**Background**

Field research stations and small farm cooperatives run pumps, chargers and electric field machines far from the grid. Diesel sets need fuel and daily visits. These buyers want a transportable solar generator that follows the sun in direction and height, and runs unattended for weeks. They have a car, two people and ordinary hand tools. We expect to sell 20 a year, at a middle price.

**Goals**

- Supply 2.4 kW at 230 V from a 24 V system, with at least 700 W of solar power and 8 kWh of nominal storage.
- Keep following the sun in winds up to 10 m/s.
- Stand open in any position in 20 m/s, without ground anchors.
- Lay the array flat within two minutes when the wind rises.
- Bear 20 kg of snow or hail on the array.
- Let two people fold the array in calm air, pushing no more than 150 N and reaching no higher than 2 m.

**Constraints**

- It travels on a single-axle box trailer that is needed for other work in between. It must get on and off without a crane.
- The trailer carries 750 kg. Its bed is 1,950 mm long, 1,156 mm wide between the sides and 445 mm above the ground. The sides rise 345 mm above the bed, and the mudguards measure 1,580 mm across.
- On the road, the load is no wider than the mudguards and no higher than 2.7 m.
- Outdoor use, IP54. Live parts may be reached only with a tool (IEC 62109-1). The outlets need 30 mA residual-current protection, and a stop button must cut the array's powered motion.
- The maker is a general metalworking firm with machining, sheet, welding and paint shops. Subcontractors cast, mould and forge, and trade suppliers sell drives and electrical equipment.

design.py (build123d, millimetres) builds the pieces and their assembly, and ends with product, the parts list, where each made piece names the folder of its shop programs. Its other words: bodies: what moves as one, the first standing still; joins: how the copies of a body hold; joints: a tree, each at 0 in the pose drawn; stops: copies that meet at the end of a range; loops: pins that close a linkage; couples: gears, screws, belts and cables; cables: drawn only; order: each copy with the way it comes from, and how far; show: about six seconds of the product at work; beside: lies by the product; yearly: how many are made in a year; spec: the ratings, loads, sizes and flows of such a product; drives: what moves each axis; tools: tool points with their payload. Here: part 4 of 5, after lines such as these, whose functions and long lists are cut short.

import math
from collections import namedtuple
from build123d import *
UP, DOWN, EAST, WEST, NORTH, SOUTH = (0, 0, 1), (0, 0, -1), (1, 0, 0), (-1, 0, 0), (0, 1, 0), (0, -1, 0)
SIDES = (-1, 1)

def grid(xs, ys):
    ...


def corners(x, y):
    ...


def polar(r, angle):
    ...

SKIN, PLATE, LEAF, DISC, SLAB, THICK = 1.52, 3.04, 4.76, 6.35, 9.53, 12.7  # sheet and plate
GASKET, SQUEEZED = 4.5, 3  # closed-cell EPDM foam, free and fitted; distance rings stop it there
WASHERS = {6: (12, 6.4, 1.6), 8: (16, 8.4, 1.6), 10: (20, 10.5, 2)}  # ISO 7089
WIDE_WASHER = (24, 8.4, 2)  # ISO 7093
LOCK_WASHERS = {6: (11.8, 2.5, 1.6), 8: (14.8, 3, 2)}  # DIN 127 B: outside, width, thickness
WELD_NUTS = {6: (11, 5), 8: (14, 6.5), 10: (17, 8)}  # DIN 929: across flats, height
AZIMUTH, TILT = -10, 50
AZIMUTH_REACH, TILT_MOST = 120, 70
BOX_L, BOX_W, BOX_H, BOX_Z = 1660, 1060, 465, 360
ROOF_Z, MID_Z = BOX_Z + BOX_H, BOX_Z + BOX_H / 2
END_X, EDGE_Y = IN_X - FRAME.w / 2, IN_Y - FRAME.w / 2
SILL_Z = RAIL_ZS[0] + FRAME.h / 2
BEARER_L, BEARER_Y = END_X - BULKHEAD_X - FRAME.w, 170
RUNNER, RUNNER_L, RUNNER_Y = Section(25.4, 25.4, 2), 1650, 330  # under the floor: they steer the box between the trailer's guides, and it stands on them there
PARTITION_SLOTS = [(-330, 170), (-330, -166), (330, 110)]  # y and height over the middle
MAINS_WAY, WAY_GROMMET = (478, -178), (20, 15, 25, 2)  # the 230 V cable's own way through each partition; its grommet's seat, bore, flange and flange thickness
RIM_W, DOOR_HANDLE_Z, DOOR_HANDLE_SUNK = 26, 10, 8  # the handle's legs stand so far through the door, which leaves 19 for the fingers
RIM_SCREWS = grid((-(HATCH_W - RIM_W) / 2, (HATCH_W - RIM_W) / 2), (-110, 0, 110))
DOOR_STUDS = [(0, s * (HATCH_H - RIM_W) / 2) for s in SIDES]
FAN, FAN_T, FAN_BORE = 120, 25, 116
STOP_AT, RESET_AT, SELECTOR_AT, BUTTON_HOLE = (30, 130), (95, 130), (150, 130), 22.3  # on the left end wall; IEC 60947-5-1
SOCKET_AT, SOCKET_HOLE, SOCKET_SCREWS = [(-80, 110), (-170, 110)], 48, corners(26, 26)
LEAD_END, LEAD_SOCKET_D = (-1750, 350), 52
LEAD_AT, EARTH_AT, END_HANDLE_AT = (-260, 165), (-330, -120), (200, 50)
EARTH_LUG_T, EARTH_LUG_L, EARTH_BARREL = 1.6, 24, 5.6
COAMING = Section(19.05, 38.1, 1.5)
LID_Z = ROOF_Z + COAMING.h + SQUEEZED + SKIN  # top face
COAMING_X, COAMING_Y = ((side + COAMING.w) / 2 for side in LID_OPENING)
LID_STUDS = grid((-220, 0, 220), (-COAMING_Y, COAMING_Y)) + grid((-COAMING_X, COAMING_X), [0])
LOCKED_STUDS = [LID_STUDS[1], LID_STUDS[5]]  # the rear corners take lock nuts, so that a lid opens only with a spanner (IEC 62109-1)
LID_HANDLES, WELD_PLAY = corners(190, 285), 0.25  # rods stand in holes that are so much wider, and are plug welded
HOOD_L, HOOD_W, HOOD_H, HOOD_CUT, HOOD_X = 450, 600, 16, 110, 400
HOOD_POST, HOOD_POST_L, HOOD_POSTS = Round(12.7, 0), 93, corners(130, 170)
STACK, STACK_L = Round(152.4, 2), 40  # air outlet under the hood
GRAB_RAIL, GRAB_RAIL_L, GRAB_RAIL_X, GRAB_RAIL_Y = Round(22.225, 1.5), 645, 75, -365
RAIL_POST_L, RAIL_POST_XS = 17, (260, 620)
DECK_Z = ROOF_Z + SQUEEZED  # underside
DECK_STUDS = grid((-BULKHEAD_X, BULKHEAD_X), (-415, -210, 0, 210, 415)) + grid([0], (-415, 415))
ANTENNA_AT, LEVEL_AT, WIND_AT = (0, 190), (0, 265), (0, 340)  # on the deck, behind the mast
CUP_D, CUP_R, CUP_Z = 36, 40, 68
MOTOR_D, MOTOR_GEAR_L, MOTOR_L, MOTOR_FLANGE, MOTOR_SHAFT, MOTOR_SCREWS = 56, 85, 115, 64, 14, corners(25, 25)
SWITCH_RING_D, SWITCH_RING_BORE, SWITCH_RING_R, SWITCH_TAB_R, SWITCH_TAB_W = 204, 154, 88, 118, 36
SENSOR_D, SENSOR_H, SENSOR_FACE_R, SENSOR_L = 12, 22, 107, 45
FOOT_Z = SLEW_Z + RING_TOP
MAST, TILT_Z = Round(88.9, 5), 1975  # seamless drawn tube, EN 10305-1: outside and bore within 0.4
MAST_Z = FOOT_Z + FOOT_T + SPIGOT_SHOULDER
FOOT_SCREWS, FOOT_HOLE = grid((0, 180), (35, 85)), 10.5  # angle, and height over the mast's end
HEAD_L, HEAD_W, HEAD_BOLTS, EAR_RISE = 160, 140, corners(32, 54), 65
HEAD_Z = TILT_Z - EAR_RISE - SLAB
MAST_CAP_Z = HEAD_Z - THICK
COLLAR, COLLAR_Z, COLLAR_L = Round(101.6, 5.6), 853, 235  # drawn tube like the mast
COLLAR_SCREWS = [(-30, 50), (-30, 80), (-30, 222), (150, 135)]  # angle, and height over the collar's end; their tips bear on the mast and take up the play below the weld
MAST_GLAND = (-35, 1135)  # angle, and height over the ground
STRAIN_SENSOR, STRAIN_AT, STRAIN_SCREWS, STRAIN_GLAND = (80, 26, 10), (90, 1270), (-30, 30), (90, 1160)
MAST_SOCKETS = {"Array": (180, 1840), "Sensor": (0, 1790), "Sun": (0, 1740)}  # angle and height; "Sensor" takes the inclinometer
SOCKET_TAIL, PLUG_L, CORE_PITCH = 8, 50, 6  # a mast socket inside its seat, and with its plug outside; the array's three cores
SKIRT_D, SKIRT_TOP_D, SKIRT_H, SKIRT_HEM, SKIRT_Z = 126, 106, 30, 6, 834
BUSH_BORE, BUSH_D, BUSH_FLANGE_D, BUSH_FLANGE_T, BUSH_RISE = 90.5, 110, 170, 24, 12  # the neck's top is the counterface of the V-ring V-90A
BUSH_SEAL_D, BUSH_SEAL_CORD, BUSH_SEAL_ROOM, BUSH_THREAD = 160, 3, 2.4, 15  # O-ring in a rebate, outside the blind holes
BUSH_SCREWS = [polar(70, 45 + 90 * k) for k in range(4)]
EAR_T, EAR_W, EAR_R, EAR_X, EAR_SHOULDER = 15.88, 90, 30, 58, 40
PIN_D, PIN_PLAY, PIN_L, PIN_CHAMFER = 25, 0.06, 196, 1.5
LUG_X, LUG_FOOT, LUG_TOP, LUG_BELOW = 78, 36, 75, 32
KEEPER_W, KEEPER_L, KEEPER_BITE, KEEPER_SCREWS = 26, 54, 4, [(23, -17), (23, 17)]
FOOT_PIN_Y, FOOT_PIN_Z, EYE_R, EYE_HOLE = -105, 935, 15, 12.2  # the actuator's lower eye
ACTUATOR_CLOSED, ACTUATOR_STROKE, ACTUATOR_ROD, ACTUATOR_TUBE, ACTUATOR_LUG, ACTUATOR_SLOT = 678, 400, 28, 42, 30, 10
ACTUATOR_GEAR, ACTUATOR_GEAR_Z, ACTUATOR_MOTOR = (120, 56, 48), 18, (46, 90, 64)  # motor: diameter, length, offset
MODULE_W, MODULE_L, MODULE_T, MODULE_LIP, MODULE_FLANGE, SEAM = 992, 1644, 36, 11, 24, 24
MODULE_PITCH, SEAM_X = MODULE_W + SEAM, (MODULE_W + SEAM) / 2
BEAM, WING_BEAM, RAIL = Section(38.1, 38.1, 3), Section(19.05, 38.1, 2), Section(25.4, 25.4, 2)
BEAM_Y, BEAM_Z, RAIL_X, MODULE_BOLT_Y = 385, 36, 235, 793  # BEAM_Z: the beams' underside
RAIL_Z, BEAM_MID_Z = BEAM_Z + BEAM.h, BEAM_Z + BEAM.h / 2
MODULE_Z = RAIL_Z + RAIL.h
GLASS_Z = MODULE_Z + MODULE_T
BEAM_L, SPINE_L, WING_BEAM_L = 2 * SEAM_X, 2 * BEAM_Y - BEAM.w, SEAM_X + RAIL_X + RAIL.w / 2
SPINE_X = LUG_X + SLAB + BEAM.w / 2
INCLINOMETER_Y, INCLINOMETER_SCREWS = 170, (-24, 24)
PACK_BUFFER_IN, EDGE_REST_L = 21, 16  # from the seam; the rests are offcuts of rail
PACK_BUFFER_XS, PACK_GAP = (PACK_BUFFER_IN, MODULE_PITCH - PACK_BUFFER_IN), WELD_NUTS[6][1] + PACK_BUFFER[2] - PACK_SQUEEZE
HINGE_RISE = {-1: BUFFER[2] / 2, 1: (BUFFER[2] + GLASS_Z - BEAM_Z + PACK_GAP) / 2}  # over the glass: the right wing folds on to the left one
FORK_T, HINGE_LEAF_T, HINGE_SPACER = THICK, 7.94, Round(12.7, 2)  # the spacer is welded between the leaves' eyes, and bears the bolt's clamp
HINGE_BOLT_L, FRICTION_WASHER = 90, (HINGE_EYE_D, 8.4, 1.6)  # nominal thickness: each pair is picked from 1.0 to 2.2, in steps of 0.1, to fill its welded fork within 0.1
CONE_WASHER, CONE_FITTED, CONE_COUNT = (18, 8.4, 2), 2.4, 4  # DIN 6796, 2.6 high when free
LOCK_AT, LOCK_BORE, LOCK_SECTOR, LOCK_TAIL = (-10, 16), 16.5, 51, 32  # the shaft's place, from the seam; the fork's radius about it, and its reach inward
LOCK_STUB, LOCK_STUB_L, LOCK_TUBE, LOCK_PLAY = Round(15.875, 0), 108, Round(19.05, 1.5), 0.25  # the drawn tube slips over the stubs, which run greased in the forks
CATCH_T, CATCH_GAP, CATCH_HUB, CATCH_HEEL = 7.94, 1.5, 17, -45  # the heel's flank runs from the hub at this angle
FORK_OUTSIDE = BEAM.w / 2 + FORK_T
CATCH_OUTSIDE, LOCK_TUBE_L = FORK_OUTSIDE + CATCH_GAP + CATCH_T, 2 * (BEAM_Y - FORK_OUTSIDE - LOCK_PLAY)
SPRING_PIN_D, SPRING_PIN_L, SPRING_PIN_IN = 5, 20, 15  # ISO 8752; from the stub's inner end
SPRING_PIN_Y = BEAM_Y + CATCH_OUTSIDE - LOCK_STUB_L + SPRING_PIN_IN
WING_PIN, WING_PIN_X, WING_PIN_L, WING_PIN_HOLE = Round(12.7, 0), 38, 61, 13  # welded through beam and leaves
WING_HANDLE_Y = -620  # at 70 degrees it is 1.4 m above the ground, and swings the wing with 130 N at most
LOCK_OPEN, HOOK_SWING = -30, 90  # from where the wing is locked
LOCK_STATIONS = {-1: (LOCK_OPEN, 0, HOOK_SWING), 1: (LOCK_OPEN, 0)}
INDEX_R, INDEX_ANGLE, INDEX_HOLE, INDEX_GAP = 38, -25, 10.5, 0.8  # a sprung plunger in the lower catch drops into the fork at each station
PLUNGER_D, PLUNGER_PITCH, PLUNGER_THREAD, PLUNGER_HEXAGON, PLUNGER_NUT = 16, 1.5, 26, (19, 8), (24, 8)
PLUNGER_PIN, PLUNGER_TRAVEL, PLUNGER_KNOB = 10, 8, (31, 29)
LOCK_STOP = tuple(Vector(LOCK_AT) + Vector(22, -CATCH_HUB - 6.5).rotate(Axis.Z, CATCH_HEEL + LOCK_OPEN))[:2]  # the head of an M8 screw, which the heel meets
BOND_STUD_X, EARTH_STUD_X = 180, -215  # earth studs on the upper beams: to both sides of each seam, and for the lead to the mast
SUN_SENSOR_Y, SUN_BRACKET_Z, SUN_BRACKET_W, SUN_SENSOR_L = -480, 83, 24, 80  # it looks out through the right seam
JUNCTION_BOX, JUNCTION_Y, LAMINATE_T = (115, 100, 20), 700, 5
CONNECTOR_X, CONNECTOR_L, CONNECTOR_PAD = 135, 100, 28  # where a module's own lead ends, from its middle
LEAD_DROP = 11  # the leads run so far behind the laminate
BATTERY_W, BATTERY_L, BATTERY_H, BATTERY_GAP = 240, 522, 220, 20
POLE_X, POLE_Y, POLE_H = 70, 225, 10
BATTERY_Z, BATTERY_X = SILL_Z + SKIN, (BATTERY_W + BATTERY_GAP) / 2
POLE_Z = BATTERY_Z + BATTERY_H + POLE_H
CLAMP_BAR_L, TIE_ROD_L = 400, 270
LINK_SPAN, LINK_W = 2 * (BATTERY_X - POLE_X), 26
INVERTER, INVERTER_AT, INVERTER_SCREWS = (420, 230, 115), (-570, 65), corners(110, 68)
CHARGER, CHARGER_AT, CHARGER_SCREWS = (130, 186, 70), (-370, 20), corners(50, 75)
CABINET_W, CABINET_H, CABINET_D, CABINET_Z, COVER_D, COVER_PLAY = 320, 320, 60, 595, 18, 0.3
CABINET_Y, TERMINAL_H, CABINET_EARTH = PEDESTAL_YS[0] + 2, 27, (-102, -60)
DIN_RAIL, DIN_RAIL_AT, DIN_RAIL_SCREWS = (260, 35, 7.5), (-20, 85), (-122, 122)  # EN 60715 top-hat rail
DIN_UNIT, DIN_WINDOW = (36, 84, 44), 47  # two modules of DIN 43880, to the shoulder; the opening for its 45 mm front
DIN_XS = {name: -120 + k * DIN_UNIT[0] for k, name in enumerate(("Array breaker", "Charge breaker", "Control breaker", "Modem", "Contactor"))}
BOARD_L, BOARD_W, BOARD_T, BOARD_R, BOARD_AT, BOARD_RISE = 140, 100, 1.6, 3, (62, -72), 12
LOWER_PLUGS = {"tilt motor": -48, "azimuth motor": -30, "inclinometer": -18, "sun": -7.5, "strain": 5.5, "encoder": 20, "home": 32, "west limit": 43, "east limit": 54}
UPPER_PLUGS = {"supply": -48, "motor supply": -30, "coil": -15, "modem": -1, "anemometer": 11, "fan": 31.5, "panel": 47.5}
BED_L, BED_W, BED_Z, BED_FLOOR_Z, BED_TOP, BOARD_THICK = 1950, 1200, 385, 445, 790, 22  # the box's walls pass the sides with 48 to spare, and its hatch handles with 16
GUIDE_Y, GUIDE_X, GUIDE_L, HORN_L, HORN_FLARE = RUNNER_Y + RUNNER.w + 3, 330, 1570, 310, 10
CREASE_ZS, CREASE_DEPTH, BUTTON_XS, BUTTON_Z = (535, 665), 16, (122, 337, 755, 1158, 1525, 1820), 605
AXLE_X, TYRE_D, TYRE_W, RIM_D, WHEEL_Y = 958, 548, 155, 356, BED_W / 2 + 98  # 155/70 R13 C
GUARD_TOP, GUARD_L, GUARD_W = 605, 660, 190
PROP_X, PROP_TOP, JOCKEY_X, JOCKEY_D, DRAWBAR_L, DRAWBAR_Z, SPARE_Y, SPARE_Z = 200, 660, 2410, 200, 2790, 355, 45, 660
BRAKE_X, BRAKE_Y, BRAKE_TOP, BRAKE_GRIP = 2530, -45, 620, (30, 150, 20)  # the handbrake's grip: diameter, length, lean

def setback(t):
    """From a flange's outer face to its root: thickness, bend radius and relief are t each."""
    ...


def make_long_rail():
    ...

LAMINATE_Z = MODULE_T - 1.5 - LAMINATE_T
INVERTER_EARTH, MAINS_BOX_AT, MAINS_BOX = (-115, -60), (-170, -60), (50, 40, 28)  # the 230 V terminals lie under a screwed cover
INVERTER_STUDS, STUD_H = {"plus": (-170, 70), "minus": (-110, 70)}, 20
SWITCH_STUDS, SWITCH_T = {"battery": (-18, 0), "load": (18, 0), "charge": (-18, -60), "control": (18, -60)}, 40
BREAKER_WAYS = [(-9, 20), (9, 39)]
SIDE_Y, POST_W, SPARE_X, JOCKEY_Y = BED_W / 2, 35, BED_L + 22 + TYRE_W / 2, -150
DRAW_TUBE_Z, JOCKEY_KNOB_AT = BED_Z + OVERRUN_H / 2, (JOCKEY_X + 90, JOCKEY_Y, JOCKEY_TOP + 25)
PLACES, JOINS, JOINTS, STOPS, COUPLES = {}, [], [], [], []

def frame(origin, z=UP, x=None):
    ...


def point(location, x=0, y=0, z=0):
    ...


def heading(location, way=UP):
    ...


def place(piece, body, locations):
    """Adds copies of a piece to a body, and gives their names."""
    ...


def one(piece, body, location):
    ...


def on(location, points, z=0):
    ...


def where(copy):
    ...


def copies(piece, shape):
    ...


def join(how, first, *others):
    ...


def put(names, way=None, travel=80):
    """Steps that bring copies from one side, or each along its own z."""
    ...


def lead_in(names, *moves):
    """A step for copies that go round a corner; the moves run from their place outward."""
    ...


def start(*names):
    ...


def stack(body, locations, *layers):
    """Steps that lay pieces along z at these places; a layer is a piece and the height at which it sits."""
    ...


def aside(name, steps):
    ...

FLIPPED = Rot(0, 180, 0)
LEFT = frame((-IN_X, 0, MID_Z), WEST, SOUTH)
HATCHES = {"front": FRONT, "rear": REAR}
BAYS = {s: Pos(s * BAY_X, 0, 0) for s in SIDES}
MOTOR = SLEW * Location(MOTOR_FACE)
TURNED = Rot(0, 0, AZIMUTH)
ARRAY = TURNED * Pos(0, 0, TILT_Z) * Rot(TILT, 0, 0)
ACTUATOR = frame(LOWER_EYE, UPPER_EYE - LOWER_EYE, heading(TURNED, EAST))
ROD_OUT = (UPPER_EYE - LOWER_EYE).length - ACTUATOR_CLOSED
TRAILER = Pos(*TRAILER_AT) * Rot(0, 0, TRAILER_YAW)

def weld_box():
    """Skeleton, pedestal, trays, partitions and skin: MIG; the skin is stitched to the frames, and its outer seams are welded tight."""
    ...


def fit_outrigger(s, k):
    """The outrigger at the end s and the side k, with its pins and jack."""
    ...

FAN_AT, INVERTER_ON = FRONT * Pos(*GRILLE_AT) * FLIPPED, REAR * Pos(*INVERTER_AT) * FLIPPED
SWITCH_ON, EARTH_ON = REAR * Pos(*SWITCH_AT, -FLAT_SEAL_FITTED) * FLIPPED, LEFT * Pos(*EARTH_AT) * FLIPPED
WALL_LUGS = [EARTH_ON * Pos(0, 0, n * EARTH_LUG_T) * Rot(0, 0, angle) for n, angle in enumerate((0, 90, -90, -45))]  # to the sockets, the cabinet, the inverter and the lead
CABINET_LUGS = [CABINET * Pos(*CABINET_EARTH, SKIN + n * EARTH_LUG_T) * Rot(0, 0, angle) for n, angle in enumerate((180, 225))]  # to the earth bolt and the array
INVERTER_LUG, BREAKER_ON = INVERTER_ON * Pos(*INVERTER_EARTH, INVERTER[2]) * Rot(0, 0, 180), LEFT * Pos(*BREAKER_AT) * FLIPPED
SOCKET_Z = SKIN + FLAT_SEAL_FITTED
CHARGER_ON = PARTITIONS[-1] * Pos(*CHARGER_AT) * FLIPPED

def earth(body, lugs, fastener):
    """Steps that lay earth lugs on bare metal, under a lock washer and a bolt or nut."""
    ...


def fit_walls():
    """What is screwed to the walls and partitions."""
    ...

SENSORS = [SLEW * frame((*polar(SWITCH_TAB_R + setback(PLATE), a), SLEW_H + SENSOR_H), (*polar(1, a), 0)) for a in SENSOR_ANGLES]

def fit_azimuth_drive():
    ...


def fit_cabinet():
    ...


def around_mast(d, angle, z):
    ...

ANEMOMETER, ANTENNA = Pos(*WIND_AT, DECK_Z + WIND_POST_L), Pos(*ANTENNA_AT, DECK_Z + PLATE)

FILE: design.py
def fit_mast():
    """The deck with its bush, wind sensor and antenna, and the mast with collar, cap and fork."""
    deck, level, post = one("Deck", "box", Pos(0, 0, DECK_Z)), one("Bubble level", "box", Pos(*LEVEL_AT, DECK_Z + PLATE)), one("Wind post", "box", Pos(*WIND_AT, DECK_Z))
    join("glue", deck, level)
    join("weld", deck, post)
    closed = [*start(one("Mast bush", "box", Pos(0, 0, DECK_Z))), *put(one("Bush seal", "box", Pos(0, 0, DECK_Z - BUSH_SEAL_ROOM / 2)))]
    closed += [*aside("deck plate", [*start(deck), *put(post)]), *put("@deck plate", UP)]
    closed += [*put(place("M6 x 16 button screw", "box", on(Location(), BUSH_SCREWS, DECK_Z + PLATE))), *put(level)]
    closed += [*put(one("Antenna", "box", ANTENNA)), *put(one("Gland nut", "box", ANTENNA * Pos(0, 0, -PLATE) * FLIPPED))]
    closed += put([one("Anemometer", "box", ANEMOMETER), one("Wind cups", "cups", ANEMOMETER)])
    JOINTS.append({"name": "cups", "type": "hinge", "on": "box", "moves": "cups", "at": point(ANEMOMETER, z=CUP_Z), "axis": list(UP), "holds_by": "load"})
    steps = [*put(place("Large distance ring", "box", on(Location(), DECK_STUDS, ROOF_Z))), *put(one("Deck gasket", "box", Pos(0, 0, ROOF_Z))), *aside("deck", closed), *put("@deck", UP, 200)]

    collar, skirt = one("Collar", "mast", TURNED * Pos(0, 0, COLLAR_Z)), one("Rain skirt", "mast", TURNED * Pos(0, 0, SKIRT_Z))
    tab = one("Collar tab", "mast", TURNED * frame((-SLAB / 2, FOOT_PIN_Y, FOOT_PIN_Z), EAST, NORTH))
    nuts = place("M10 weld nut", "mast", [around_mast(COLLAR.d, a, COLLAR_Z + z) for a, z in COLLAR_SCREWS])
    top = one("Collar ring", "mast", TURNED * Pos(0, 0, COLLAR_Z + COLLAR_L))
    join("weld", collar, skirt, top, tab, *nuts)
    mast, cap = one("Mast", "mast", TURNED * Pos(0, 0, MAST_Z)), one("Mast cap", "mast", TURNED * Pos(0, 0, MAST_CAP_Z))
    join("weld", mast, cap, top)
    seal = one("Mast seal", "mast", TURNED * Pos(0, 0, DECK_Z + BUSH_RISE))
    join("press", mast, seal)
    built = [*start(mast), *put(cap), *aside("collar", [*start(collar), *put(skirt, DOWN), *put(top), *put(tab, heading(TURNED, SOUTH)), *put(nuts)]), *put("@collar", DOWN, 600)]
    built += put(place("M10 x 16 bolt", "mast", [around_mast(MAST.d, a, COLLAR_Z + z) * Pos(0, 0, 16) for a, z in COLLAR_SCREWS]))
    built += [*put(seal, DOWN, 360), *put(place("Cable gland", "mast", [around_mast(MAST.d, *at) for at in (MAST_GLAND, STRAIN_GLAND)]))]
    strain_at = around_mast(MAST.d, *STRAIN_AT)
    built += [*put(one("Strain sensor", "mast", strain_at)), *put(place("M6 x 16 cap screw", "mast", on(strain_at, grid(STRAIN_SCREWS, [0]), STRAIN_SENSOR[2])))]
    for kind, (angle, z) in MAST_SOCKETS.items():  # the mast is wired on the bench; its leads go down through the drive with it, and end on the cabinet's plugs and terminals
        built += stack("mast", [around_mast(MAST.d, angle, z)], (f"{kind} socket", 0), (f"{kind} plug", 0))
    steps += [*aside("mast", built), *put("@mast", UP, 480), *put(place("M10 x 16 cap screw", "mast", [around_mast(MAST.d, a, MAST_Z + z) for a, z in FOOT_SCREWS]), travel=320)]
    steps += stack("box", on(Location(), DECK_STUDS, DECK_Z + PLATE), ("Wide washer", 0), ("M8 lock nut", WIDE_WASHER[2]))

    base = one("Fork base", "mast", TURNED * Pos(0, 0, HEAD_Z))
    ears = place("Fork ear", "mast", [TURNED * frame((x, 0, TILT_Z), EAST, NORTH) for x in (-EAR_X - EAR_T, EAR_X)])
    bushes = place("Tilt bush", "mast", [TURNED * frame((s * (EAR_X + EAR_T), 0, TILT_Z), (s, 0, 0)) for s in SIDES])
    join("weld", base, *ears)
    for ear, bush in zip(ears, bushes):
        join("press", ear, bush)
    steps += [*aside("fork", [*start(base), *put(ears, UP), *put(bushes)]), *put("@fork", UP)]
    return steps + put(place("M10 x 20 bolt", "mast", on(TURNED, HEAD_BOLTS, HEAD_Z + SLAB)))


SUNWARD, UP_SLOPE = heading(ARRAY), heading(ARRAY, NORTH)
SUN_SENSOR = ARRAY * Pos(SEAM_X, SUN_SENSOR_Y, SUN_BRACKET_Z + PLATE)
INCLINOMETER = ARRAY * frame((SPINE_X + BEAM.w / 2, INCLINOMETER_Y, BEAM_MID_Z), EAST, NORTH)
PANELS = {0: "array", -1: "left wing", 1: "right wing"}
LOCKS, PLUNGERS = {-1: "left lock", 1: "right lock"}, {-1: "left plunger", 1: "right plunger"}


def edge_rests(k, side, beams):
    """On both beams of the panel k, under its module's edge on that side."""
    x = k * MODULE_PITCH + side * (MODULE_W - RAIL.w) / 2
    rests = place("Edge rest", PANELS[k], [ARRAY * frame((x, s * BEAM_Y - EDGE_REST_L / 2, RAIL_Z + RAIL.h / 2), NORTH, UP) for s in SIDES])
    for rest, beam in zip(rests, beams):
        join("weld", beam, rest)
    return put(rests, SUNWARD)


def module_rails(k, beams):
    rails = place("Module rail", PANELS[k], [ARRAY * frame((k * MODULE_PITCH + s * RAIL_X, -MODULE_L / 2, RAIL_Z + RAIL.h / 2), NORTH, UP) for s in SIDES])
    for rail in rails:
        join("weld", rail, *beams)
    return put(rails, SUNWARD)


def across_seam(s, y, t):
    """For a plate of thickness t whose middle lies at y, at the seam s."""
    return ARRAY * frame((s * SEAM_X, y + s * t / 2, 0), (0, -s, 0), (s, 0, 0))


def hinge_plates(kind, body, s, beams, width, t):
    """A plate on each side of each beam, at the seam s; they are welded on mandrels through their bores."""
    plates = []
    for y, beam in zip((-BEAM_Y, BEAM_Y), beams):
        places = [across_seam(s, y + side * (width + t) / 2, t) for side in SIDES]
        plates += place(f"{'Low' if s < 0 else 'High'} hinge {kind}", body, places)
        join("weld", beam, *plates[-2:])
    return plates, put(plates[0::2], heading(ARRAY, SOUTH), 40) + put(plates[1::2], UP_SLOPE, 40)


def beam_lug(x, section, toward):
    """On the lower face of an upper beam, on its stud's flange; the lug points along the beam, toward that side."""
    return ARRAY * frame((x, BEAM_Y - section.w / 2 - 1, BEAM_MID_Z), SOUTH, (0, 0, -toward))


CENTRE_LUGS = {0: beam_lug(EARTH_STUD_X, BEAM, -1), **{s: beam_lug(s * (SEAM_X - BOND_STUD_X), BEAM, s) for s in SIDES}}
WING_LUGS = {s: beam_lug(s * (SEAM_X + BOND_STUD_X), WING_BEAM, -s) for s in SIDES}


def earth_stud(body, beam, lug):
    stud = one("M6 weld stud", body, lug * Pos(0, 0, -1))
    join("weld", beam, stud)
    return put(stud) + earth(body, [lug], "M6 nut")


def fit_centre_frame():
    beams = place("Centre beam", "array", [ARRAY * frame((-SEAM_X, s * BEAM_Y, BEAM_MID_Z), EAST, NORTH) for s in SIDES])
    spines = place("Spine", "array", [ARRAY * frame((s * SPINE_X, -SPINE_L / 2, BEAM_MID_Z), NORTH, (s, 0, 0)) for s in SIDES])
    lugs = place("Pivot lug", "array", [ARRAY * frame((x, 0, 0), EAST, NORTH) for x in (-LUG_X - SLAB, LUG_X)])
    tab = one("Beam tab", "array", ARRAY * frame((-SLAB / 2, -BEAM_Y, 0), EAST, NORTH))
    for spine, lug in zip(spines, lugs):
        join("weld", spine, *beams, lug)
    join("weld", beams[0], tab)
    behind, keeper_at = heading(ARRAY, DOWN), ARRAY * frame((LUG_X + SLAB, 0, 0), EAST, NORTH)
    welded = [*start(*beams), *put(spines, SUNWARD), *put(lugs + [tab], behind, 120), *module_rails(0, beams), *edge_rests(0, 1, beams)]
    for s in SIDES:
        forks, steps = hinge_plates("fork", "array", s, beams, BEAM.w, FORK_T)
        welded += steps
    bracket = one("Sun bracket", "array", SUN_SENSOR * Pos(0, 0, -PLATE))
    join("weld", forks[0], bracket)
    welded += put(bracket, heading(ARRAY, SOUTH))
    for lug in CENTRE_LUGS.values():
        welded += earth_stud("array", beams[1], lug)
    welded += [*stack("array", [SUN_SENSOR], ("Sun sensor", 0), ("Switch nut", 0)), *put(one("Switch nut", "array", SUN_SENSOR * Pos(0, 0, -PLATE) * FLIPPED))]
    welded += [*put(one("Inclinometer", "array", INCLINOMETER)), *put(place("M3 x 8 screw", "array", on(INCLINOMETER, grid(INCLINOMETER_SCREWS, [0]), 5)))]
    steps = [*aside("centre frame", welded), *put("@centre frame", SUNWARD, 300), *put(one("Tilt pin", "array", ARRAY * frame((-PIN_L / 2, 0, 0), EAST, NORTH)), travel=PIN_L + 20)]
    steps += [*put(one("Keeper", "array", keeper_at), UP_SLOPE), *put(place("M6 x 12 bolt", "array", on(keeper_at, KEEPER_SCREWS, LEAF)))]

    unit = [*[one(name, "actuator", ACTUATOR) for name in ("Actuator housing", "Actuator tube", "Actuator motor")], one("Actuator rod", "actuator rod", ACTUATOR * Pos(0, 0, ROD_OUT))]
    steps += put(unit, heading(ACTUATOR, SOUTH), 100)
    for body, z in (("actuator", 0), ("actuator rod", ACTUATOR_CLOSED + ROD_OUT)):
        head = ACTUATOR * frame((ACTUATOR_LUG / 2, 0, z), EAST, NORTH)
        steps += put(one("Actuator bolt", body, head))
        steps += stack(body, [head * Pos(0, 0, -ACTUATOR_LUG) * FLIPPED], ("M10 washer", 0), ("M10 lock nut", WASHERS[10][2]))
    across = heading(TURNED, EAST)
    JOINTS.extend([
        {"name": "tilt", "type": "hinge", "on": "mast", "moves": "array", "at": point(ARRAY), "axis": across, "range": [-TILT, TILT_MOST - TILT]},
        {"name": "actuator swing", "type": "hinge", "on": "mast", "moves": "actuator", "at": point(ACTUATOR), "axis": across},
        {"name": "actuator stroke", "type": "slide", "on": "actuator", "moves": "actuator rod", "at": point(ACTUATOR, z=ACTUATOR_CLOSED), "axis": heading(ACTUATOR),
         "range": [-ROD_OUT, ACTUATOR_STROKE - ROD_OUT]},
    ])
    return steps


def unlocked(s):
    """The wings fold with the array at its steepest, where their hinges bear most of their weight: the left one first, and only then is the right one unlocked."""
    before = {**unlocked(-1), PANELS[-1]: 180} if s > 0 else {"tilt": TILT_MOST - TILT}
    return {**before, PLUNGERS[s]: PLUNGER_TRAVEL, LOCKS[s]: LOCK_OPEN}


def fit_wing(s):
    body = PANELS[s]
    beams = place("Long wing beam" if s < 0 else "Wing beam", body, [ARRAY * frame((s * SEAM_X, k * BEAM_Y, BEAM_MID_Z), (s, 0, 0), NORTH) for k in SIDES])
    pivots = [ARRAY * frame((s * SEAM_X, k * BEAM_Y, GLASS_Z + HINGE_RISE[s]), (0, k, 0), UP) for k in SIDES]
    built = [*start(*beams), *module_rails(s, beams), *edge_rests(s, -1, beams)]
    leaves, steps = hinge_plates("leaf", body, s, beams, WING_BEAM.w, HINGE_LEAF_T)
    leaf_outside = WING_BEAM.w / 2 + HINGE_LEAF_T
    spacers = place("Hinge spacer", body, [pivot * Pos(0, 0, -WING_BEAM.w / 2) for pivot in pivots])
    pins = place("Wing pin", body, [ARRAY * frame((s * (SEAM_X + WING_PIN_X), k * (BEAM_Y - leaf_outside), BEAM_MID_Z), (0, k, 0)) for k in SIDES])
    for spacer, pin, pair in zip(spacers, pins, (leaves[:2], leaves[2:])):
        join("weld", spacer, *pair)
        join("weld", pin, *pair)
    handle = one("Handle", body, ARRAY * frame((s * (MODULE_PITCH + RAIL_X), WING_HANDLE_Y, RAIL_Z), DOWN, NORTH))
    join("weld", f"Module rail-{len(PLACES['Module rail']) - (s < 0)}", handle)
    built += [*steps, *put(spacers, SUNWARD, 40), *put(pins), *put(handle)]
    if s < 0:
        backs = [ARRAY * frame((s * (SEAM_X + x), k * BEAM_Y, BEAM_Z), DOWN) for k in SIDES for x in PACK_BUFFER_XS]
        nuts = place("M6 weld nut", body, backs)
        join("weld", beams[0], *nuts[:2])
        join("weld", beams[1], *nuts[2:])
        feet = [name for piece in ("Pack buffer stud", "Pack buffer") for name in place(piece, body, [at * Pos(0, 0, WELD_NUTS[6][1]) * FLIPPED for at in backs])]
        built += [*put(nuts), *put(feet, heading(ARRAY, DOWN))]
    built += earth_stud(body, beams[1], WING_LUGS[s])
    steps = [*aside(body, built), *put(f"@{body}", heading(ARRAY, (s, 0, 0)), 150)]
    rubbing = (leaf_outside + BEAM.w / 2 - FRICTION_WASHER[2]) / 2
    washers = place("Friction washer", "array", [pivot * way * Pos(0, 0, rubbing) for pivot in pivots for way in (Location(), FLIPPED)])
    steps += put(washers, SUNWARD, 40)
    for pivot in pivots:
        inner = pivot * FLIPPED * Pos(0, 0, FORK_OUTSIDE)
        for n in range(CONE_COUNT):  # rim to rim, in series
            steps += put(one("Cone washer", "array", inner * (Pos(0, 0, n * CONE_FITTED) if n % 2 else Pos(0, 0, (n + 1) * CONE_FITTED) * FLIPPED)), heading(inner), 30)
        steps += put(one("Hinge bolt", "array", inner * Pos(0, 0, CONE_COUNT * CONE_FITTED)), travel=HINGE_BOLT_L + 20)
        steps += stack("array", [pivot], ("M8 washer", FORK_OUTSIDE), ("M8 lock nut", FORK_OUTSIDE + WASHERS[8][2]))
    JOINTS.append({"name": body, "type": "hinge", "on": "array", "moves": body, "at": point(ARRAY, s * SEAM_X, 0, GLASS_Z + HINGE_RISE[s]), "axis": heading(ARRAY, (0, -s, 0)),
                   "range": [0, 180], "after": unlocked(s), "holds_by": [washers[0], leaves[0]]})
    STOPS.append({"joint": body, "at": 0, "between": [beams[0], "Centre beam-1"]})
    return steps + fit_lock(s, pins[0])


def fit_lock(s, wing_pin):
    """The shaft behind the seam s: a tube between the hinges, and a catch on a stub through each pair of forks."""
    body, fork, (x, z) = LOCKS[s], f"{'Low' if s < 0 else 'High'} hinge fork-1", LOCK_AT
    axis = ARRAY * frame((s * (SEAM_X + x), 0, z), NORTH, DOWN)
    tube = one("Lock tube", body, axis * Pos(0, 0, -LOCK_TUBE_L / 2))
    stop = one("M8 x 12 cap screw", "array", ARRAY * frame((s * (SEAM_X + LOCK_STOP[0]), -BEAM_Y - FORK_OUTSIDE, LOCK_STOP[1]), SOUTH))
    steps, catches = [*put(stop), *put(tube, heading(ARRAY, DOWN))], []
    for k in SIDES:
        catches.append(one("Road hook" if s < 0 else "Wing catch", body, across_seam(s, k * (BEAM_Y + CATCH_OUTSIDE - CATCH_T / 2), CATCH_T) * Pos(x, z)))
        stub = one("Lock stub", body, axis * Rot(90 - 90 * k, 0, 0) * Pos(0, 0, BEAM_Y + CATCH_OUTSIDE - LOCK_STUB_L))
        pin = one("Spring pin", body, axis * frame((SPRING_PIN_L / 2, 0, k * SPRING_PIN_Y), EAST, UP))
        join("weld", catches[-1], stub)
        join("press", pin, tube, stub)
        moves = [Vector(heading(ARRAY, way)) * travel for way, travel in (((0, k, 0), LOCK_STUB_L + 20), (DOWN, 80), ((s, 0, 0), MODULE_PITCH))]
        steps += [*aside(catches[-1].lower(), [*start(catches[-1]), *put(stub)]), *lead_in(f"@{catches[-1].lower()}", *moves), *put(pin)]
    out, up = polar(INDEX_R, INDEX_ANGLE)
    face = ARRAY * frame((s * (SEAM_X + x + out), -BEAM_Y - FORK_OUTSIDE, z + up), SOUTH)
    seat = face * Pos(0, 0, INDEX_GAP + PLUNGER_THREAD)
    sleeve, knob, lock_nut = one("Plunger body", body, seat), one("Plunger knob", PLUNGERS[s], seat), one("Plunger nut", body, face * Pos(0, 0, CATCH_GAP + CATCH_T))
    steps += [*aside(PLUNGERS[s], [*start(sleeve, knob), *put(lock_nut, UP_SLOPE)]), *put(f"@{PLUNGERS[s]}", heading(seat))]
    folded = {name: value for name, value in {**unlocked(1), PANELS[1]: 180}.items() if name != body}
    JOINTS.extend([
        {"name": body, "type": "hinge", "on": "array", "moves": body, "at": point(axis), "axis": heading(ARRAY, (0, -s, 0)), "range": [LOCK_OPEN, LOCK_STATIONS[s][-1]],
         "after": folded if s < 0 else {PLUNGERS[s]: PLUNGER_TRAVEL}, "holds_by": [knob, fork]},
        {"name": PLUNGERS[s], "type": "slide", "on": body, "moves": PLUNGERS[s], "at": point(seat), "axis": heading(seat), "range": [0, PLUNGER_TRAVEL], "holds_by": [sleeve, knob]},
    ])
    STOPS.extend([{"joint": body, "at": LOCK_OPEN, "between": [catches[0], stop]},
                  {"joint": body, "at": LOCK_STATIONS[s][-1], "between": [catches[0], "Module frame-3" if s < 0 else wing_pin]}])
    return steps


LEAD_Y, LEAD_Z = JUNCTION_Y - 65, MODULE_Z + LAMINATE_Z - LEAD_DROP
LINK_YS, MAIN_YS = (612, 440), (582, 462)  # where the leads cross a seam, on the wing and on the centre


def fit_modules():
    steps, frames = [], {}
    for k, body in PANELS.items():
        module_at = ARRAY * Pos(k * MODULE_PITCH, 0, MODULE_Z)
        unit = [one(name, body, module_at) for name in ("Module frame", "Module laminate", "Module cells", "Junction box")]
        frames[k] = unit[0]
        join("glue", *unit[1:])
        steps += put(unit, SUNWARD, 200)
        for end in SIDES:
            clamps = place("Flange clamp", body, [module_at * Pos(s * RAIL_X, end * MODULE_BOLT_Y) * Rot(0, 0, 90 - 90 * end) for s in SIDES])
            steps += lead_in(clamps, *[Vector(heading(ARRAY, way)) * travel for way, travel in (((0, -end, 0), 25), (EAST, 40), (DOWN, 100))])
        steps += put(place("M8 x 12 cap screw", body, on(module_at * Pos(0, 0, -RAIL.wall) * FLIPPED, corners(RAIL_X, MODULE_BOLT_Y))))
        joints = [(-k * CONNECTOR_X, y) for y, _ in (LINK_YS, MAIN_YS)] if k else grid((-CONNECTOR_X, CONNECTOR_X), LINK_YS[1:])
        connectors = place("Solar connector", body, [ARRAY * frame((k * MODULE_PITCH + x, y, LEAD_Z), EAST, UP) for x, y in joints])
        join("glue", unit[1], *connectors)
        steps += put(connectors, heading(ARRAY, DOWN), 150)
    buffers = place("Wing buffer", "array", on(ARRAY * Pos((MODULE_W - MODULE_LIP) / 2, 0, GLASS_Z) * FLIPPED, grid([0], (-BEAM_Y, BEAM_Y))))
    join("glue", frames[0], *buffers)
    STOPS.extend([{"joint": "left wing", "at": 180, "between": [frames[-1], buffers[0]]}, {"joint": "right wing", "at": 180, "between": [frames[1], "Pack buffer-1"]}])
    return steps + put(buffers, SUNWARD)


def pole(s, polarity):
    """The outer pole of the battery pair in the bay s; its x points to the rear."""
    return BAYS[s] * Pos(polarity * (BATTERY_X + POLE_X), POLE_Y, POLE_Z) * Rot(0, 0, 90)


def fit_batteries(s):
    bay, top, ties = BAYS[s], BATTERY_Z + BATTERY_H, grid([0], (-BEARER_Y, BEARER_Y))
    steps = put(place("Tie rod", "box", on(bay, ties, SILL_Z - 8 + TIE_ROD_L))) + put(place("Battery", "box", on(bay, grid((-BATTERY_X, BATTERY_X), [0]), BATTERY_Z)), UP, 600)
    steps += put(place("Clamp bar", "box", [bay * frame((-CLAMP_BAR_L / 2, y, top + RAIL.h / 2), EAST, UP) for _, y in ties]), UP, 400)
    steps += stack("box", on(bay, ties, top + RAIL.h), ("Wide washer", 0), ("M8 lock nut", WIDE_WASHER[2]))
    steps += put([one("Battery link", "box", bay * Pos(0, POLE_Y, POLE_Z)), one("Cable lug", "box", pole(s, -1)), one("Terminal fuse", "box", pole(s, 1))], UP, 400)
    poles = [pole(s, k) for k in SIDES] + [bay * Pos(k * LINK_SPAN / 2, POLE_Y, POLE_Z) * Rot(0, 0, 90 + 90 * k) for k in SIDES]
    steps += stack("box", poles, ("M8 lock washer", PLATE))
    bolts, caps = place("M8 x 16 bolt", "box", [at * Pos(0, 0, PLATE + LOCK_WASHERS[8][2]) for at in poles]), place("Pole cap", "box", poles)
    for bolt, cap in zip(bolts, caps):
        join("press", bolt, cap)
    return steps + put(bolts) + put(caps)


def close_box():
    """Lids and hatches, each on its gasket."""
    steps = []
    for s, name in zip(SIDES, ("Left lid", "Right lid")):
        lid = one(name, "box", BAYS[s] * Pos(0, 0, LID_Z) * Rot(180, 0, 0))
        handles = place("Handle", "box", on(BAYS[s], [(x, y) for x, y in LID_HANDLES if s < 0 or x > 0], LID_Z - SKIN))
        join("weld", lid, *handles)
        built = [*start(lid), *put(handles)]
        if s < 0:
            built += [*put(one("Breather", "box", BAYS[s] * Pos(0, 0, LID_Z))), *put(one("Gland nut", "box", BAYS[s] * Pos(0, 0, LID_Z - SKIN) * FLIPPED))]
        else:
            outlet = Pos(HOOD_X, 0, LID_Z)
            chimney, posts = one("Air stack", "box", outlet), place("Hood post", "box", on(outlet, HOOD_POSTS, -SKIN))
            hood, mat = one("Hood", "box", outlet * Pos(0, 0, HOOD_POST_L - SKIN) * Rot(180, 0, 0)), one("Outlet filter", "box", outlet)
            rail_posts = place("Rail post", "box", on(Location(), grid(RAIL_POST_XS, [GRAB_RAIL_Y]), LID_Z - SKIN))
            rail = one("Grab rail", "box", frame((GRAB_RAIL_X, GRAB_RAIL_Y, LID_Z - SKIN + RAIL_POST_L + GRAB_RAIL.d / 2), EAST))
            join("weld", lid, chimney, *posts, *rail_posts)
            join("weld", hood, *posts)
            join("weld", rail, *rail_posts)
            plugs = place("Grab rail plug", "box", [where(rail) * FLIPPED, where(rail) * Pos(0, 0, GRAB_RAIL_L)])
            join("press", rail, *plugs)
            join("press", chimney, mat)
            built += [*put([chimney, *posts, *rail_posts]), *put(rail, UP), *put(plugs, travel=30), *put(hood, UP), *lead_in(mat, (0, 0, STACK_L + 5), (0, 520, 0))]
        steps += put(place("Small distance ring", "box", on(BAYS[s], LID_STUDS, ROOF_Z + COAMING.h)))
        steps += [*put(one("Lid gasket", "box", BAYS[s] * Pos(0, 0, ROOF_Z + COAMING.h))), *aside(name.lower(), built), *put(f"@{name.lower()}", UP, 120)]
        by_hand = [at for at in LID_STUDS if at not in LOCKED_STUDS]
        nuts = place("Wing nut", "box", on(BAYS[s], by_hand, LID_Z))
        if s > 0:
            steps += lead_in(nuts.pop(by_hand.index((-COAMING_X, 0))), (0, 0, 25), (0, HOOD_W / 2 + 40, 0))  # under the hood
        steps += put(nuts) + stack("box", on(BAYS[s], LOCKED_STUDS, LID_Z), ("M6 washer", 0), ("M6 lock nut", WASHERS[6][2]))
    for side, wall in HATCHES.items():
        door_at = wall * Pos(0, 0, SKIN + SQUEEZED)
        door, handle = one("Hatch door", "box", door_at), one("Handle", "box", door_at * Pos(0, DOOR_HANDLE_Z, -DOOR_HANDLE_SUNK) * Rot(0, 0, 90))
        rim = one("Hatch rim", "box", door_at * Pos(0, 0, SKIN))
        join("weld", door, handle, rim)
        steps += [*put(one("Hatch gasket", "box", wall * Pos(0, 0, SKIN))), *put(place("Small distance ring", "box", on(wall, RIM_SCREWS + DOOR_STUDS, SKIN)))]
        steps += [*aside(f"{side} hatch", [*start(door), *put(rim), *put(handle)]), *put(f"@{side} hatch", heading(wall))]
        lower, upper = on(door_at, DOOR_STUDS, SKIN + PLATE)
        steps += [*put(place("M5 x 12 button screw", "box", on(door_at, RIM_SCREWS, SKIN + PLATE))), *put([one("M6 nut", "box", lower), one("Wing nut", "box", upper)])]
    return steps

def park_trailer():
    wheels = [*[frame((AXLE_X, s * WHEEL_Y, TYRE_D / 2), (0, s, 0), EAST) for s in SIDES], frame((SPARE_X, SPARE_Y, SPARE_Z), EAST, NORTH)]
    guard_y = SIDE_Y + GUARD_W / 2
    parts = {
        "Trailer body": [Location()],
        "Tailgate": [Pos(-12, 0, BED_FLOOR_Z - 15)],
        "Mudguard": [Pos(AXLE_X, s * guard_y, 0) for s in SIDES],
        "Tyre": wheels,
        "Wheel rim": wheels,
        "Lashing button": [frame((x, s * (SIDE_Y - CREASE_DEPTH), BUTTON_Z), (0, s, 0)) for s in SIDES for x in BUTTON_XS],
        "Reflector": [frame((AXLE_X - GUARD_L / 2, s * guard_y, BED_Z - 5), WEST, SOUTH) for s in SIDES],
        "Jockey wheel": [frame((JOCKEY_X - 40, JOCKEY_Y, JOCKEY_D / 2), NORTH)],
        "Jockey knob": [Pos(*JOCKEY_KNOB_AT)],
        "Coupling": [Pos(DRAWBAR_L, 0, BED_Z)],
        "Bellows": [frame((DRAWBAR_L, 0, DRAW_TUBE_Z), EAST)],
        "Brake grip": [Pos(BRAKE_X, BRAKE_Y, BRAKE_TOP)],
    }
    return [name for piece, locations in parts.items() for name in place(piece, "box", [TRAILER * at for at in locations])]


def weld_guides():
    """Stitched to the trailer's bed, where its zinc is ground back; the seams are made good with zinc paint."""
    guides, (back, out) = [], polar(1, HORN_FLARE)
    for s in SIDES:
        knee = (GUIDE_X, s * GUIDE_Y, BED_FLOOR_Z + RUNNER.h / 2)
        guides += [one("Guide rail", "box", TRAILER * frame(knee, EAST, UP)), one("Guide horn", "box", TRAILER * frame(knee, (-back, s * out, 0), (out, s * back, 0)))]
        join("weld", *guides[-2:])
    join("weld", "Trailer body-1", *guides)
    return guides


ORDER = weld_box() + fit_walls()
for end, side in grid(SIDES, SIDES):
    ORDER += fit_outrigger(end, side)
ORDER += fit_azimuth_drive() + fit_cabinet() + fit_mast() + fit_batteries(-1) + fit_batteries(1)
ORDER += fit_centre_frame() + fit_wing(-1) + fit_wing(1) + fit_modules() + close_box()
TRAILER_PARTS, GUIDES = park_trailer(), weld_guides()
ORDER += put(TRAILER_PARTS, EAST, 500) + put(GUIDES[0::2], UP, 400) + put(GUIDES[1::2], UP, 400)


# ================================================================ cables
DUCT_Z, RISER_Y, TERMINAL_Y = BOX_Z + 19, CABINET_Y - 18, CABINET_Y - TERMINAL_H
HIGH_Z, LOW_Z, REAR_Z = (MID_Z + z for _, z in PARTITION_SLOTS)


def run(body, location, *points):
    """A stretch of cable that is tied to one body, by its corners."""
    return body, [Vector(point(location, *p)) for p in points]


def fixed(*points):
    return run("box", Location(), *points)


def cable(d, finish, *runs):
    """The corners are rounded to 3.5 diameters; from one run to the next the cable hangs free."""
    through_points = []
    for body, points in runs:
        ways = [(b - a).normalized() for a, b in zip(points, points[1:])]
        stations = [(points[0], ways[0])]
        for corner, before, after in zip(points[1:], ways, ways[1:]):
            back = 3.5 * d * math.tan(math.radians(before.get_angle(after)) / 2)
            stations += [(corner - before * back, before), (corner + after * back, after)]
        through_points += [[body, [round(v, 2) for v in at], [round(v, 4) for v in way]] for at, way in [*stations, (points[-1], ways[-1])]]
    return {"d": d, "finish": finish, "through": through_points}


def up_to_plug(name, z=DUCT_Z):
    """From below the cabinet, through its slot, to a plug on the board's lower edge."""
    x = BOARD_AT[0] + LOWER_PLUGS[name]
    return (x, RISER_Y, z), (x, RISER_Y, CABINET_Z + BOARD_AT[1] - BOARD_W / 2 + 3)


def from_plug(name, z, aside_by=0, deep=3):
    """Up from a plug on the board's upper edge."""
    x = BOARD_AT[0] + UPPER_PLUGS[name] + aside_by
    return (x, RISER_Y, CABINET_Z + BOARD_AT[1] + BOARD_W / 2 - deep), (x, RISER_Y, z)


def terminal(unit, side, z):
    """From the height z to the upper or lower terminal of a unit on the rail, whichever is nearer."""
    x, middle = DIN_XS[unit] + side * DIN_UNIT[0] / 4, CABINET_Z + DIN_RAIL_AT[1]
    return (x, TERMINAL_Y, z), (x, TERMINAL_Y, middle + math.copysign(DIN_UNIT[1] / 2, z - middle))


def round_the_row(side, y):
    """From the board's side of the rail round the end of the row, to an upper terminal of the contactor."""
    lane, (x, _, top) = DIN_XS["Contactor"] + DIN_UNIT[0] / 2 + 10, terminal("Contactor", side, ROOF_Z)[1]
    return (lane, y, 620), (lane, y, top + 20), (x, y, top + 20), (x, y, top)


BLACK, RED, BLUE, PALE, GREY, GREEN = "black rubber", "#a02018 rubber", "#203a80 rubber", "#e4e0d4 rubber", "grey rubber", "#8aa020 rubber"
LANE_X, LANE_Z = RAIL_X + 45, RAIL_Z + RAIL.h / 2  # between beams and modules


def lug_end(lug, within=Location()):
    return point(within.inverse() * lug, 0, EARTH_LUG_L, EARTH_BARREL / 2)


def over_the_seam(s, ys, rise=0):
    """Up through the seam and along the hinge's axis, where a fold only twists a lead: its end on the wing, and its start on the centre."""
    x, z, (wing_y, centre_y) = s * SEAM_X, GLASS_Z + HINGE_RISE[s] + rise, ys
    return ([(x + s * 60, wing_y, LANE_Z), (x, wing_y, LANE_Z), (x, wing_y, z), (x, wing_y - 25, z)],
            [(x, centre_y + 25, z), (x, centre_y, z), (x, centre_y, LANE_Z), (x - s * 60, centre_y, LANE_Z)])


def to_the_mast(kind, d, finish, y, *runs):
    """The last run goes on along the tilt axis, where tilting only twists it, and down to its plug on the mast; the array's three cores stay side by side."""
    angle, z = MAST_SOCKETS[kind]
    s, (*before, (body, points)), core = 1 if angle == 0 else -1, runs, y * (kind == "Array")
    drop = s * (MAST.d / 2 + PLUG_L + (TILT_Z - z) / 5)
    on_axis = run(body, ARRAY, (s * LANE_X, y, 0), (s * (LANE_X - 30), y, 0))[1]
    return cable(d, finish, *before, (body, points + on_axis),
                 run("mast", TURNED, (s * (LANE_X - 110), y, TILT_Z), (drop, y, TILT_Z), (drop, core, z), (s * (MAST.d / 2 + PLUG_L), core, z)))


def down_the_mast(kind, d, finish, lane, *onward, core=0):
    """From a socket down the bore and through the drive; it twists over the mast's length."""
    angle, z = MAST_SOCKETS[kind]
    tail = (polar(MAST.d / 2 - SOCKET_TAIL, angle)[0], core, z)
    return cable(d, finish, run("mast", TURNED, tail, (*lane, z), (*lane, z - 80)), fixed((*lane, FOOT_Z), (*lane, DUCT_Z), *onward))


def wire_array():
    """Modules, earth bonds and sensors, to the mast and down it."""
    cables, (near, far) = [], (CONNECTOR_X + end * CONNECTOR_L / 2 for end in SIDES)
    for s in SIDES:  # minus, plus
        def module_lead(k, outlet, y, toward):
            x = k * MODULE_PITCH
            return cable(6, BLACK, run(PANELS[k], ARRAY, (x + outlet, LEAD_Y, LEAD_Z), (x + outlet, y, LEAD_Z), (x + toward * near, y, LEAD_Z)))

        def off_wing(y, crossing):
            return run(PANELS[s], ARRAY, (s * (MODULE_PITCH - far), y, LEAD_Z), (s * (SEAM_X + 120), y, LEAD_Z), *crossing)

        cables += [module_lead(s, -25 * s, LINK_YS[0], -s), module_lead(s, 25 * s, MAIN_YS[0], -s), module_lead(0, 25 * s, LINK_YS[1], s)]
        wing, centre = over_the_seam(s, LINK_YS, 4)
        cables.append(cable(6, BLACK, off_wing(LINK_YS[0], wing), run("array", ARRAY, *centre, (s * (SEAM_X - 120), LINK_YS[1], LEAD_Z), (s * far, LINK_YS[1], LEAD_Z))))
        wing, centre = over_the_seam(s, MAIN_YS, -4)
        core, behind = s * CORE_PITCH, BEAM_Z - 8
        crossing = [(LANE_X, BEAM_Y - 45, LANE_Z), (LANE_X, BEAM_Y - 85, behind), (-LANE_X, BEAM_Y - 85, behind), (-LANE_X, core, behind)]  # plus passes behind the spines
        onward = crossing if s > 0 else [(-LANE_X, core, LANE_Z)]
        cables.append(to_the_mast("Array", 6, BLACK, core, off_wing(MAIN_YS[0], wing), run("array", ARRAY, *centre, (s * LANE_X, MAIN_YS[1], LANE_Z), *onward)))
        cables.append(down_the_mast("Array", 6, BLACK, (-12, 8 * s), *terminal("Array breaker", s, DUCT_Z), core=core))
        wing, centre = over_the_seam(s, (BEAM_Y - 70, BEAM_Y - 170))
        (x0, *first), (x1, *last) = lug_end(WING_LUGS[s], ARRAY), lug_end(CENTRE_LUGS[s], ARRAY)
        cables.append(cable(4, GREEN, run(PANELS[s], ARRAY, (x0, *first), (x0 - s * 25, *first), *wing), run("array", ARRAY, *centre, (x1 + s * 25, *last), (x1, *last))))
    stud, (x, y, z) = lug_end(CENTRE_LUGS[0], ARRAY), lug_end(CABINET_LUGS[1])
    sensor_end, sun_tail = SPINE_X + BEAM.w / 2 + 24, SUN_BRACKET_Z + PLATE - 15
    gear_z, (angle, gland_z), strain_z = ACTUATOR_GEAR_Z + ACTUATOR_GEAR[2] / 2, MAST_GLAND, STRAIN_AT[1] - STRAIN_SENSOR[0] / 2
    return cables + [
        to_the_mast("Array", 4, GREEN, 0, run("array", ARRAY, stud, (-LANE_X, *stud[1:]), (-LANE_X, 0, BEAM_MID_Z))),
        down_the_mast("Array", 4, GREEN, (-17, 0), (x + 11, RISER_Y, DUCT_Z), (x + 11, RISER_Y, 465), (x + 11, y, z - 11), (x, y, z)),
        to_the_mast("Sensor", 5, GREY, 0, run("array", ARRAY, (sensor_end, INCLINOMETER_Y, BEAM_MID_Z), (LANE_X, INCLINOMETER_Y, BEAM_MID_Z), (LANE_X, 0, BEAM_MID_Z))),
        down_the_mast("Sensor", 5, GREY, (10, 11), *up_to_plug("inclinometer")),
        to_the_mast("Sun", 5, GREY, -8, run("array", ARRAY, (SEAM_X, SUN_SENSOR_Y, sun_tail), (SEAM_X, SUN_SENSOR_Y, sun_tail - 25), (SEAM_X - 80, SUN_SENSOR_Y, sun_tail - 25),
                                            (LANE_X, SUN_SENSOR_Y, LANE_Z), (LANE_X, -8, LANE_Z))),
        down_the_mast("Sun", 5, GREY, (4, -14), *up_to_plug("sun")),
        cable(5, GREY, run("mast", TURNED, (0, MAST.d / 2 + 5, strain_z), (0, MAST.d / 2 + 5, strain_z - 12), (0, 95, strain_z - 35), (0, 95, STRAIN_GLAND[1]),
                           (0, 16, STRAIN_GLAND[1]), (0, 16, STRAIN_GLAND[1] - 80)), fixed((0, 16, FOOT_Z), (0, 16, DUCT_Z), *up_to_plug("strain"))),
        cable(8, PALE, run("actuator", ACTUATOR, (28, 0, gear_z), (57, 0, gear_z), (57, 0, gear_z + 32)),  # it plugs into the actuator's gear case
              run("mast", TURNED, (*polar(95, angle), gland_z - 40), (*polar(95, angle), gland_z), (0, 0, gland_z), (0, 0, gland_z - 80)),
              fixed((0, 0, FOOT_Z), (0, 0, DUCT_Z), *up_to_plug("tilt motor"))),
    ]


def wire_controls():
    """Everything else that plugs into the board."""
    cables = [cable(2.5, RED if s > 0 else BLACK, fixed(*from_plug("supply", 595, 2.5 * s), *terminal("Control breaker", s, 615))) for s in SIDES]
    cables += [
        cable(2.5, RED, fixed(*from_plug("motor supply", 590, -2.5), *round_the_row(1, RISER_Y))),
        cable(2.5, RED, fixed(*from_plug("motor supply", 595, 2.5), *terminal("Contactor", 1, 615))),
        cable(5, GREY, fixed(*from_plug("modem", 587), *terminal("Modem", 0, 600))),
        cable(2, GREY, fixed(*from_plug("coil", 595, 2, deep=10), *round_the_row(0, TERMINAL_Y))),
        cable(2, GREY, fixed(*from_plug("coil", 600, -2, deep=10), *terminal("Contactor", 0, 620))),
    ]
    motor_tail = MOTOR_GEAR_L + MOTOR_L
    for name, d, x, z in (("azimuth motor", 6, -10, BOX_Z + 8), ("encoder", 5, 10, BOX_Z + 8)):
        tail, turn = point(MOTOR, x, 0, motor_tail), point(MOTOR, x, 0, motor_tail + 35)
        cables.append(cable(d, GREY, fixed(tail, turn, (*turn[:2], z), *up_to_plug(name, z))))
    tail_z = SENSOR_FACE_R - SWITCH_TAB_R - setback(PLATE) + SENSOR_L
    for name, sensor, z, detour in zip(("home", "west limit", "east limit"), SENSORS, (BOX_Z + 5, 422, 422), ([], [(-100, -165, 422), (102, -165, 422)], [(115, -150, 422)])):
        turn = point(sensor, z=tail_z + 22)
        cables.append(cable(4, GREY, fixed(point(sensor, z=tail_z), turn, (*turn[:2], z), *detour, *up_to_plug(name, z))))
    fan, wind_way = point(FAN_AT, z=FAN_T), from_plug("anemometer", 785)
    stop, reset, selector = (point(LEFT, *at, SKIN - 30) for at in (STOP_AT, RESET_AT, SELECTOR_AT))
    x, top, bottom = stop[0], stop[2] + 19, stop[2] - 19
    return cables + [
        cable(4, GREY, fixed(*from_plug("fan", 812), (-150, -440, HIGH_Z), (-600, -440, HIGH_Z), (fan[0], -470, 560), (fan[0], -470, fan[2]), fan)),
        cable(5, GREY, fixed(*from_plug("panel", 790), (-100, -310, HIGH_Z), (x, -310, HIGH_Z), (x, selector[1], HIGH_Z), (x, selector[1], top))),
        *[cable(4, GREY, fixed((x, a[1] + 5, bottom), (x, a[1] + 5, bottom - 20), (x, b[1] - 5, bottom - 20), (x, b[1] - 5, bottom))) for a, b in ((selector, reset), (reset, stop))],
        cable(4, GREY, fixed(*wind_way, (wind_way[1][0], ANTENNA_AT[1], 785), (*WIND_AT, 785), point(ANEMOMETER, z=-12))),
        cable(4, BLACK, fixed(point(ANTENNA, z=-4), (*ANTENNA_AT, 775), (-60, 130, 775), (-60, -130, 775), *terminal("Modem", 0, 775))),
    ]


def wire_power():
    """Charge, battery and mains cables. They keep to the walls, so that nothing lies over a battery."""
    plus, minus = (point(INVERTER_ON, *at, INVERTER[2] + STUD_H) for at in INVERTER_STUDS.values())
    mains = point(INVERTER_ON, MAINS_BOX_AT[0], MAINS_BOX_AT[1] - MAINS_BOX[1] / 2, INVERTER[2] + MAINS_BOX[2] / 2)
    battery_side, load_side, charge_way, control_way = (point(SWITCH_ON, *at, SWITCH_T + STUD_H) for at in SWITCH_STUDS.values())
    charger_top, charger_bottom = (point(CHARGER_ON, 0, s * CHARGER[1] / 2, CHARGER[2] / 2) for s in (1, -1))
    cables = []
    for s, finish in zip(SIDES, (BLACK, RED)):
        x, y = charger_top[0], charger_top[1] + 15 * s
        cables += [
            cable(6, finish, fixed(*terminal("Array breaker", s, 782)[::-1], (-150 + 8 * s, y, HIGH_Z), (x, y, HIGH_Z), (x, y, charger_top[2]))),
            cable(7, finish, fixed((x, y, charger_bottom[2]), (x, y, LOW_Z), (-150 + 8 * s, y, LOW_Z), (DIN_XS["Charge breaker"] + 9 * s, -270, 400), *terminal("Charge breaker", s, 400))),
        ]
    fuses, lugs = ([point(pole(s, polarity), x, 0, z) for s in SIDES] for polarity, x, z in ((1, 62, 18), (-1, 45, 7)))
    (wall_x, near_y, socket_z), (_, far_y, _) = (point(LEFT, *at, SOCKET_Z - 23) for at in SOCKET_AT)
    gland_at, socket_r = point(LEFT, *LEAD_AT), SOCKET_HOLE / 2 - 1
    breaker_in, to_sockets, to_lead = (point(BREAKER_ON, x, side * DIN_UNIT[1] / 2, z) for side, (x, z) in zip((-1, 1, 1), (BREAKER_WAYS[0], *BREAKER_WAYS)))
    (to_socket, to_cabinet, to_inverter, lead_earth), at_cabinet, at_inverter = map(lug_end, WALL_LUGS), lug_end(CABINET_LUGS[0]), lug_end(INVERTER_LUG)
    way_y, way_z = MAINS_WAY[0], MID_Z + MAINS_WAY[1]

    def through_partitions(aside_by):
        """Along the rear bottom rail, to which it is tied, and through both mains grommets."""
        half = [(340, EDGE_Y - 8 + aside_by, SILL_Z + 5), (290, EDGE_Y - 8 + aside_by, SILL_Z + 5), (240, way_y + aside_by, way_z)]
        return [*half, *[(-x, y, z) for x, y, z in half[:0:-1]], (-740, *half[0][1:])]

    def lead(*inside):
        """Out through the gland, and down to the trailing socket."""
        return (fixed(*inside, (-785, *gland_at[1:]), gland_at), fixed((-850, *gland_at[1:]), (-880, *gland_at[1:])), fixed((-1075, 260, 560), (-1100, 260, 505)),
                fixed((-1400, 290, 40), (-1450, 298, 22)), fixed((LEAD_END[0] + 40, LEAD_END[1], LEAD_SOCKET_D / 2), (*LEAD_END, LEAD_SOCKET_D / 2)))

    return cables + [
        cable(12, RED, fixed(fuses[0], (fuses[0][0], 345, fuses[0][2]), (-270, 390, REAR_Z), (battery_side[0], 390, REAR_Z), battery_side)),
        cable(12, RED, fixed(fuses[1], (fuses[1][0], 340, fuses[1][2]), (battery_side[0], 340, 675), battery_side)),
        cable(12, BLACK, fixed(lugs[0], (lugs[0][0], 330, lugs[0][2]), (-400, 300, REAR_Z), (minus[0], 300, REAR_Z), minus)),
        cable(12, BLACK, fixed(lugs[1], (lugs[1][0], 315, lugs[1][2]), (minus[0], 315, 640), (minus[0], 350, minus[2]), minus)),
        cable(12, RED, fixed(load_side, (load_side[0], 340, plus[2]), (plus[0], 340, plus[2]), plus)),
        cable(4, RED, fixed(*terminal("Control breaker", 1, 775)[::-1], (150, -255, HIGH_Z), (224, -255, HIGH_Z), (224, 440, HIGH_Z), (325, 440, HIGH_Z), (325, 440, control_way[2]), control_way)),
        cable(7, RED, fixed(*terminal("Charge breaker", 1, 800)[::-1], (150, -280, HIGH_Z), (234, -280, HIGH_Z), (234, 420, HIGH_Z), (234, 420, charge_way[2]), charge_way)),
        cable(4, BLACK, fixed(*terminal("Control breaker", -1, 775)[::-1], (100, -310, HIGH_Z), (243, -310, HIGH_Z), (243, 305, HIGH_Z), (minus[0] - 20, 305, HIGH_Z), (minus[0] - 20, 360, HIGH_Z), minus)),
        cable(7, BLACK, fixed(*terminal("Charge breaker", -1, 800)[::-1], (100, -340, HIGH_Z), (252, -340, HIGH_Z), (252, 290, HIGH_Z), (minus[0], 290, HIGH_Z), (minus[0], 345, HIGH_Z), minus)),
        cable(9, BLUE, fixed(mains, (*mains[:2], 440), *through_partitions(-2.2), (*breaker_in[:2], 440), breaker_in)),
        cable(9, BLUE, fixed(to_sockets, (*to_sockets[:2], socket_z), (wall_x, far_y + socket_r, socket_z))),
        cable(9, BLUE, fixed((wall_x, far_y - socket_r, socket_z), (wall_x, near_y + socket_r, socket_z))),
        cable(4, GREEN, fixed(to_socket, (*to_socket[:2], 560), (wall_x, far_y, 560), (wall_x, far_y, socket_z - socket_r))),
        cable(4, GREEN, fixed(at_inverter, (*at_inverter[:2], 430), *through_partitions(4.6), (to_inverter[0] + 10, 440, 420), (to_inverter[0], 380, to_inverter[2]), to_inverter)),
        cable(4, GREEN, fixed(to_cabinet, (to_cabinet[0], 260, to_cabinet[2]), (-785, 220, LOW_Z), (-785, -360, LOW_Z), (-150, -360, LOW_Z), (at_cabinet[0], -290, 410),
                              (at_cabinet[0], RISER_Y, 410), (at_cabinet[0], RISER_Y, 460), (*at_cabinet[:2], 490), at_cabinet)),
        cable(10, PALE, *lead(to_lead, (*to_lead[:2], gland_at[2]))),
        # The lead's third core runs unbroken from the earth bolt to the trailing socket's earth clips; it is the longest, and so the last to tear
        cable(4, GREEN, *lead(lead_earth, (lead_earth[0], lead_earth[1] + 15, lead_earth[2] + 15), (to_lead[0], 372, 700), (to_lead[0], 372, gland_at[2]))),
    ]


if __name__ == "__main__":
    assembly = Compound(children=[
        *copies("Long rail", make_long_rail()),  # Long rail
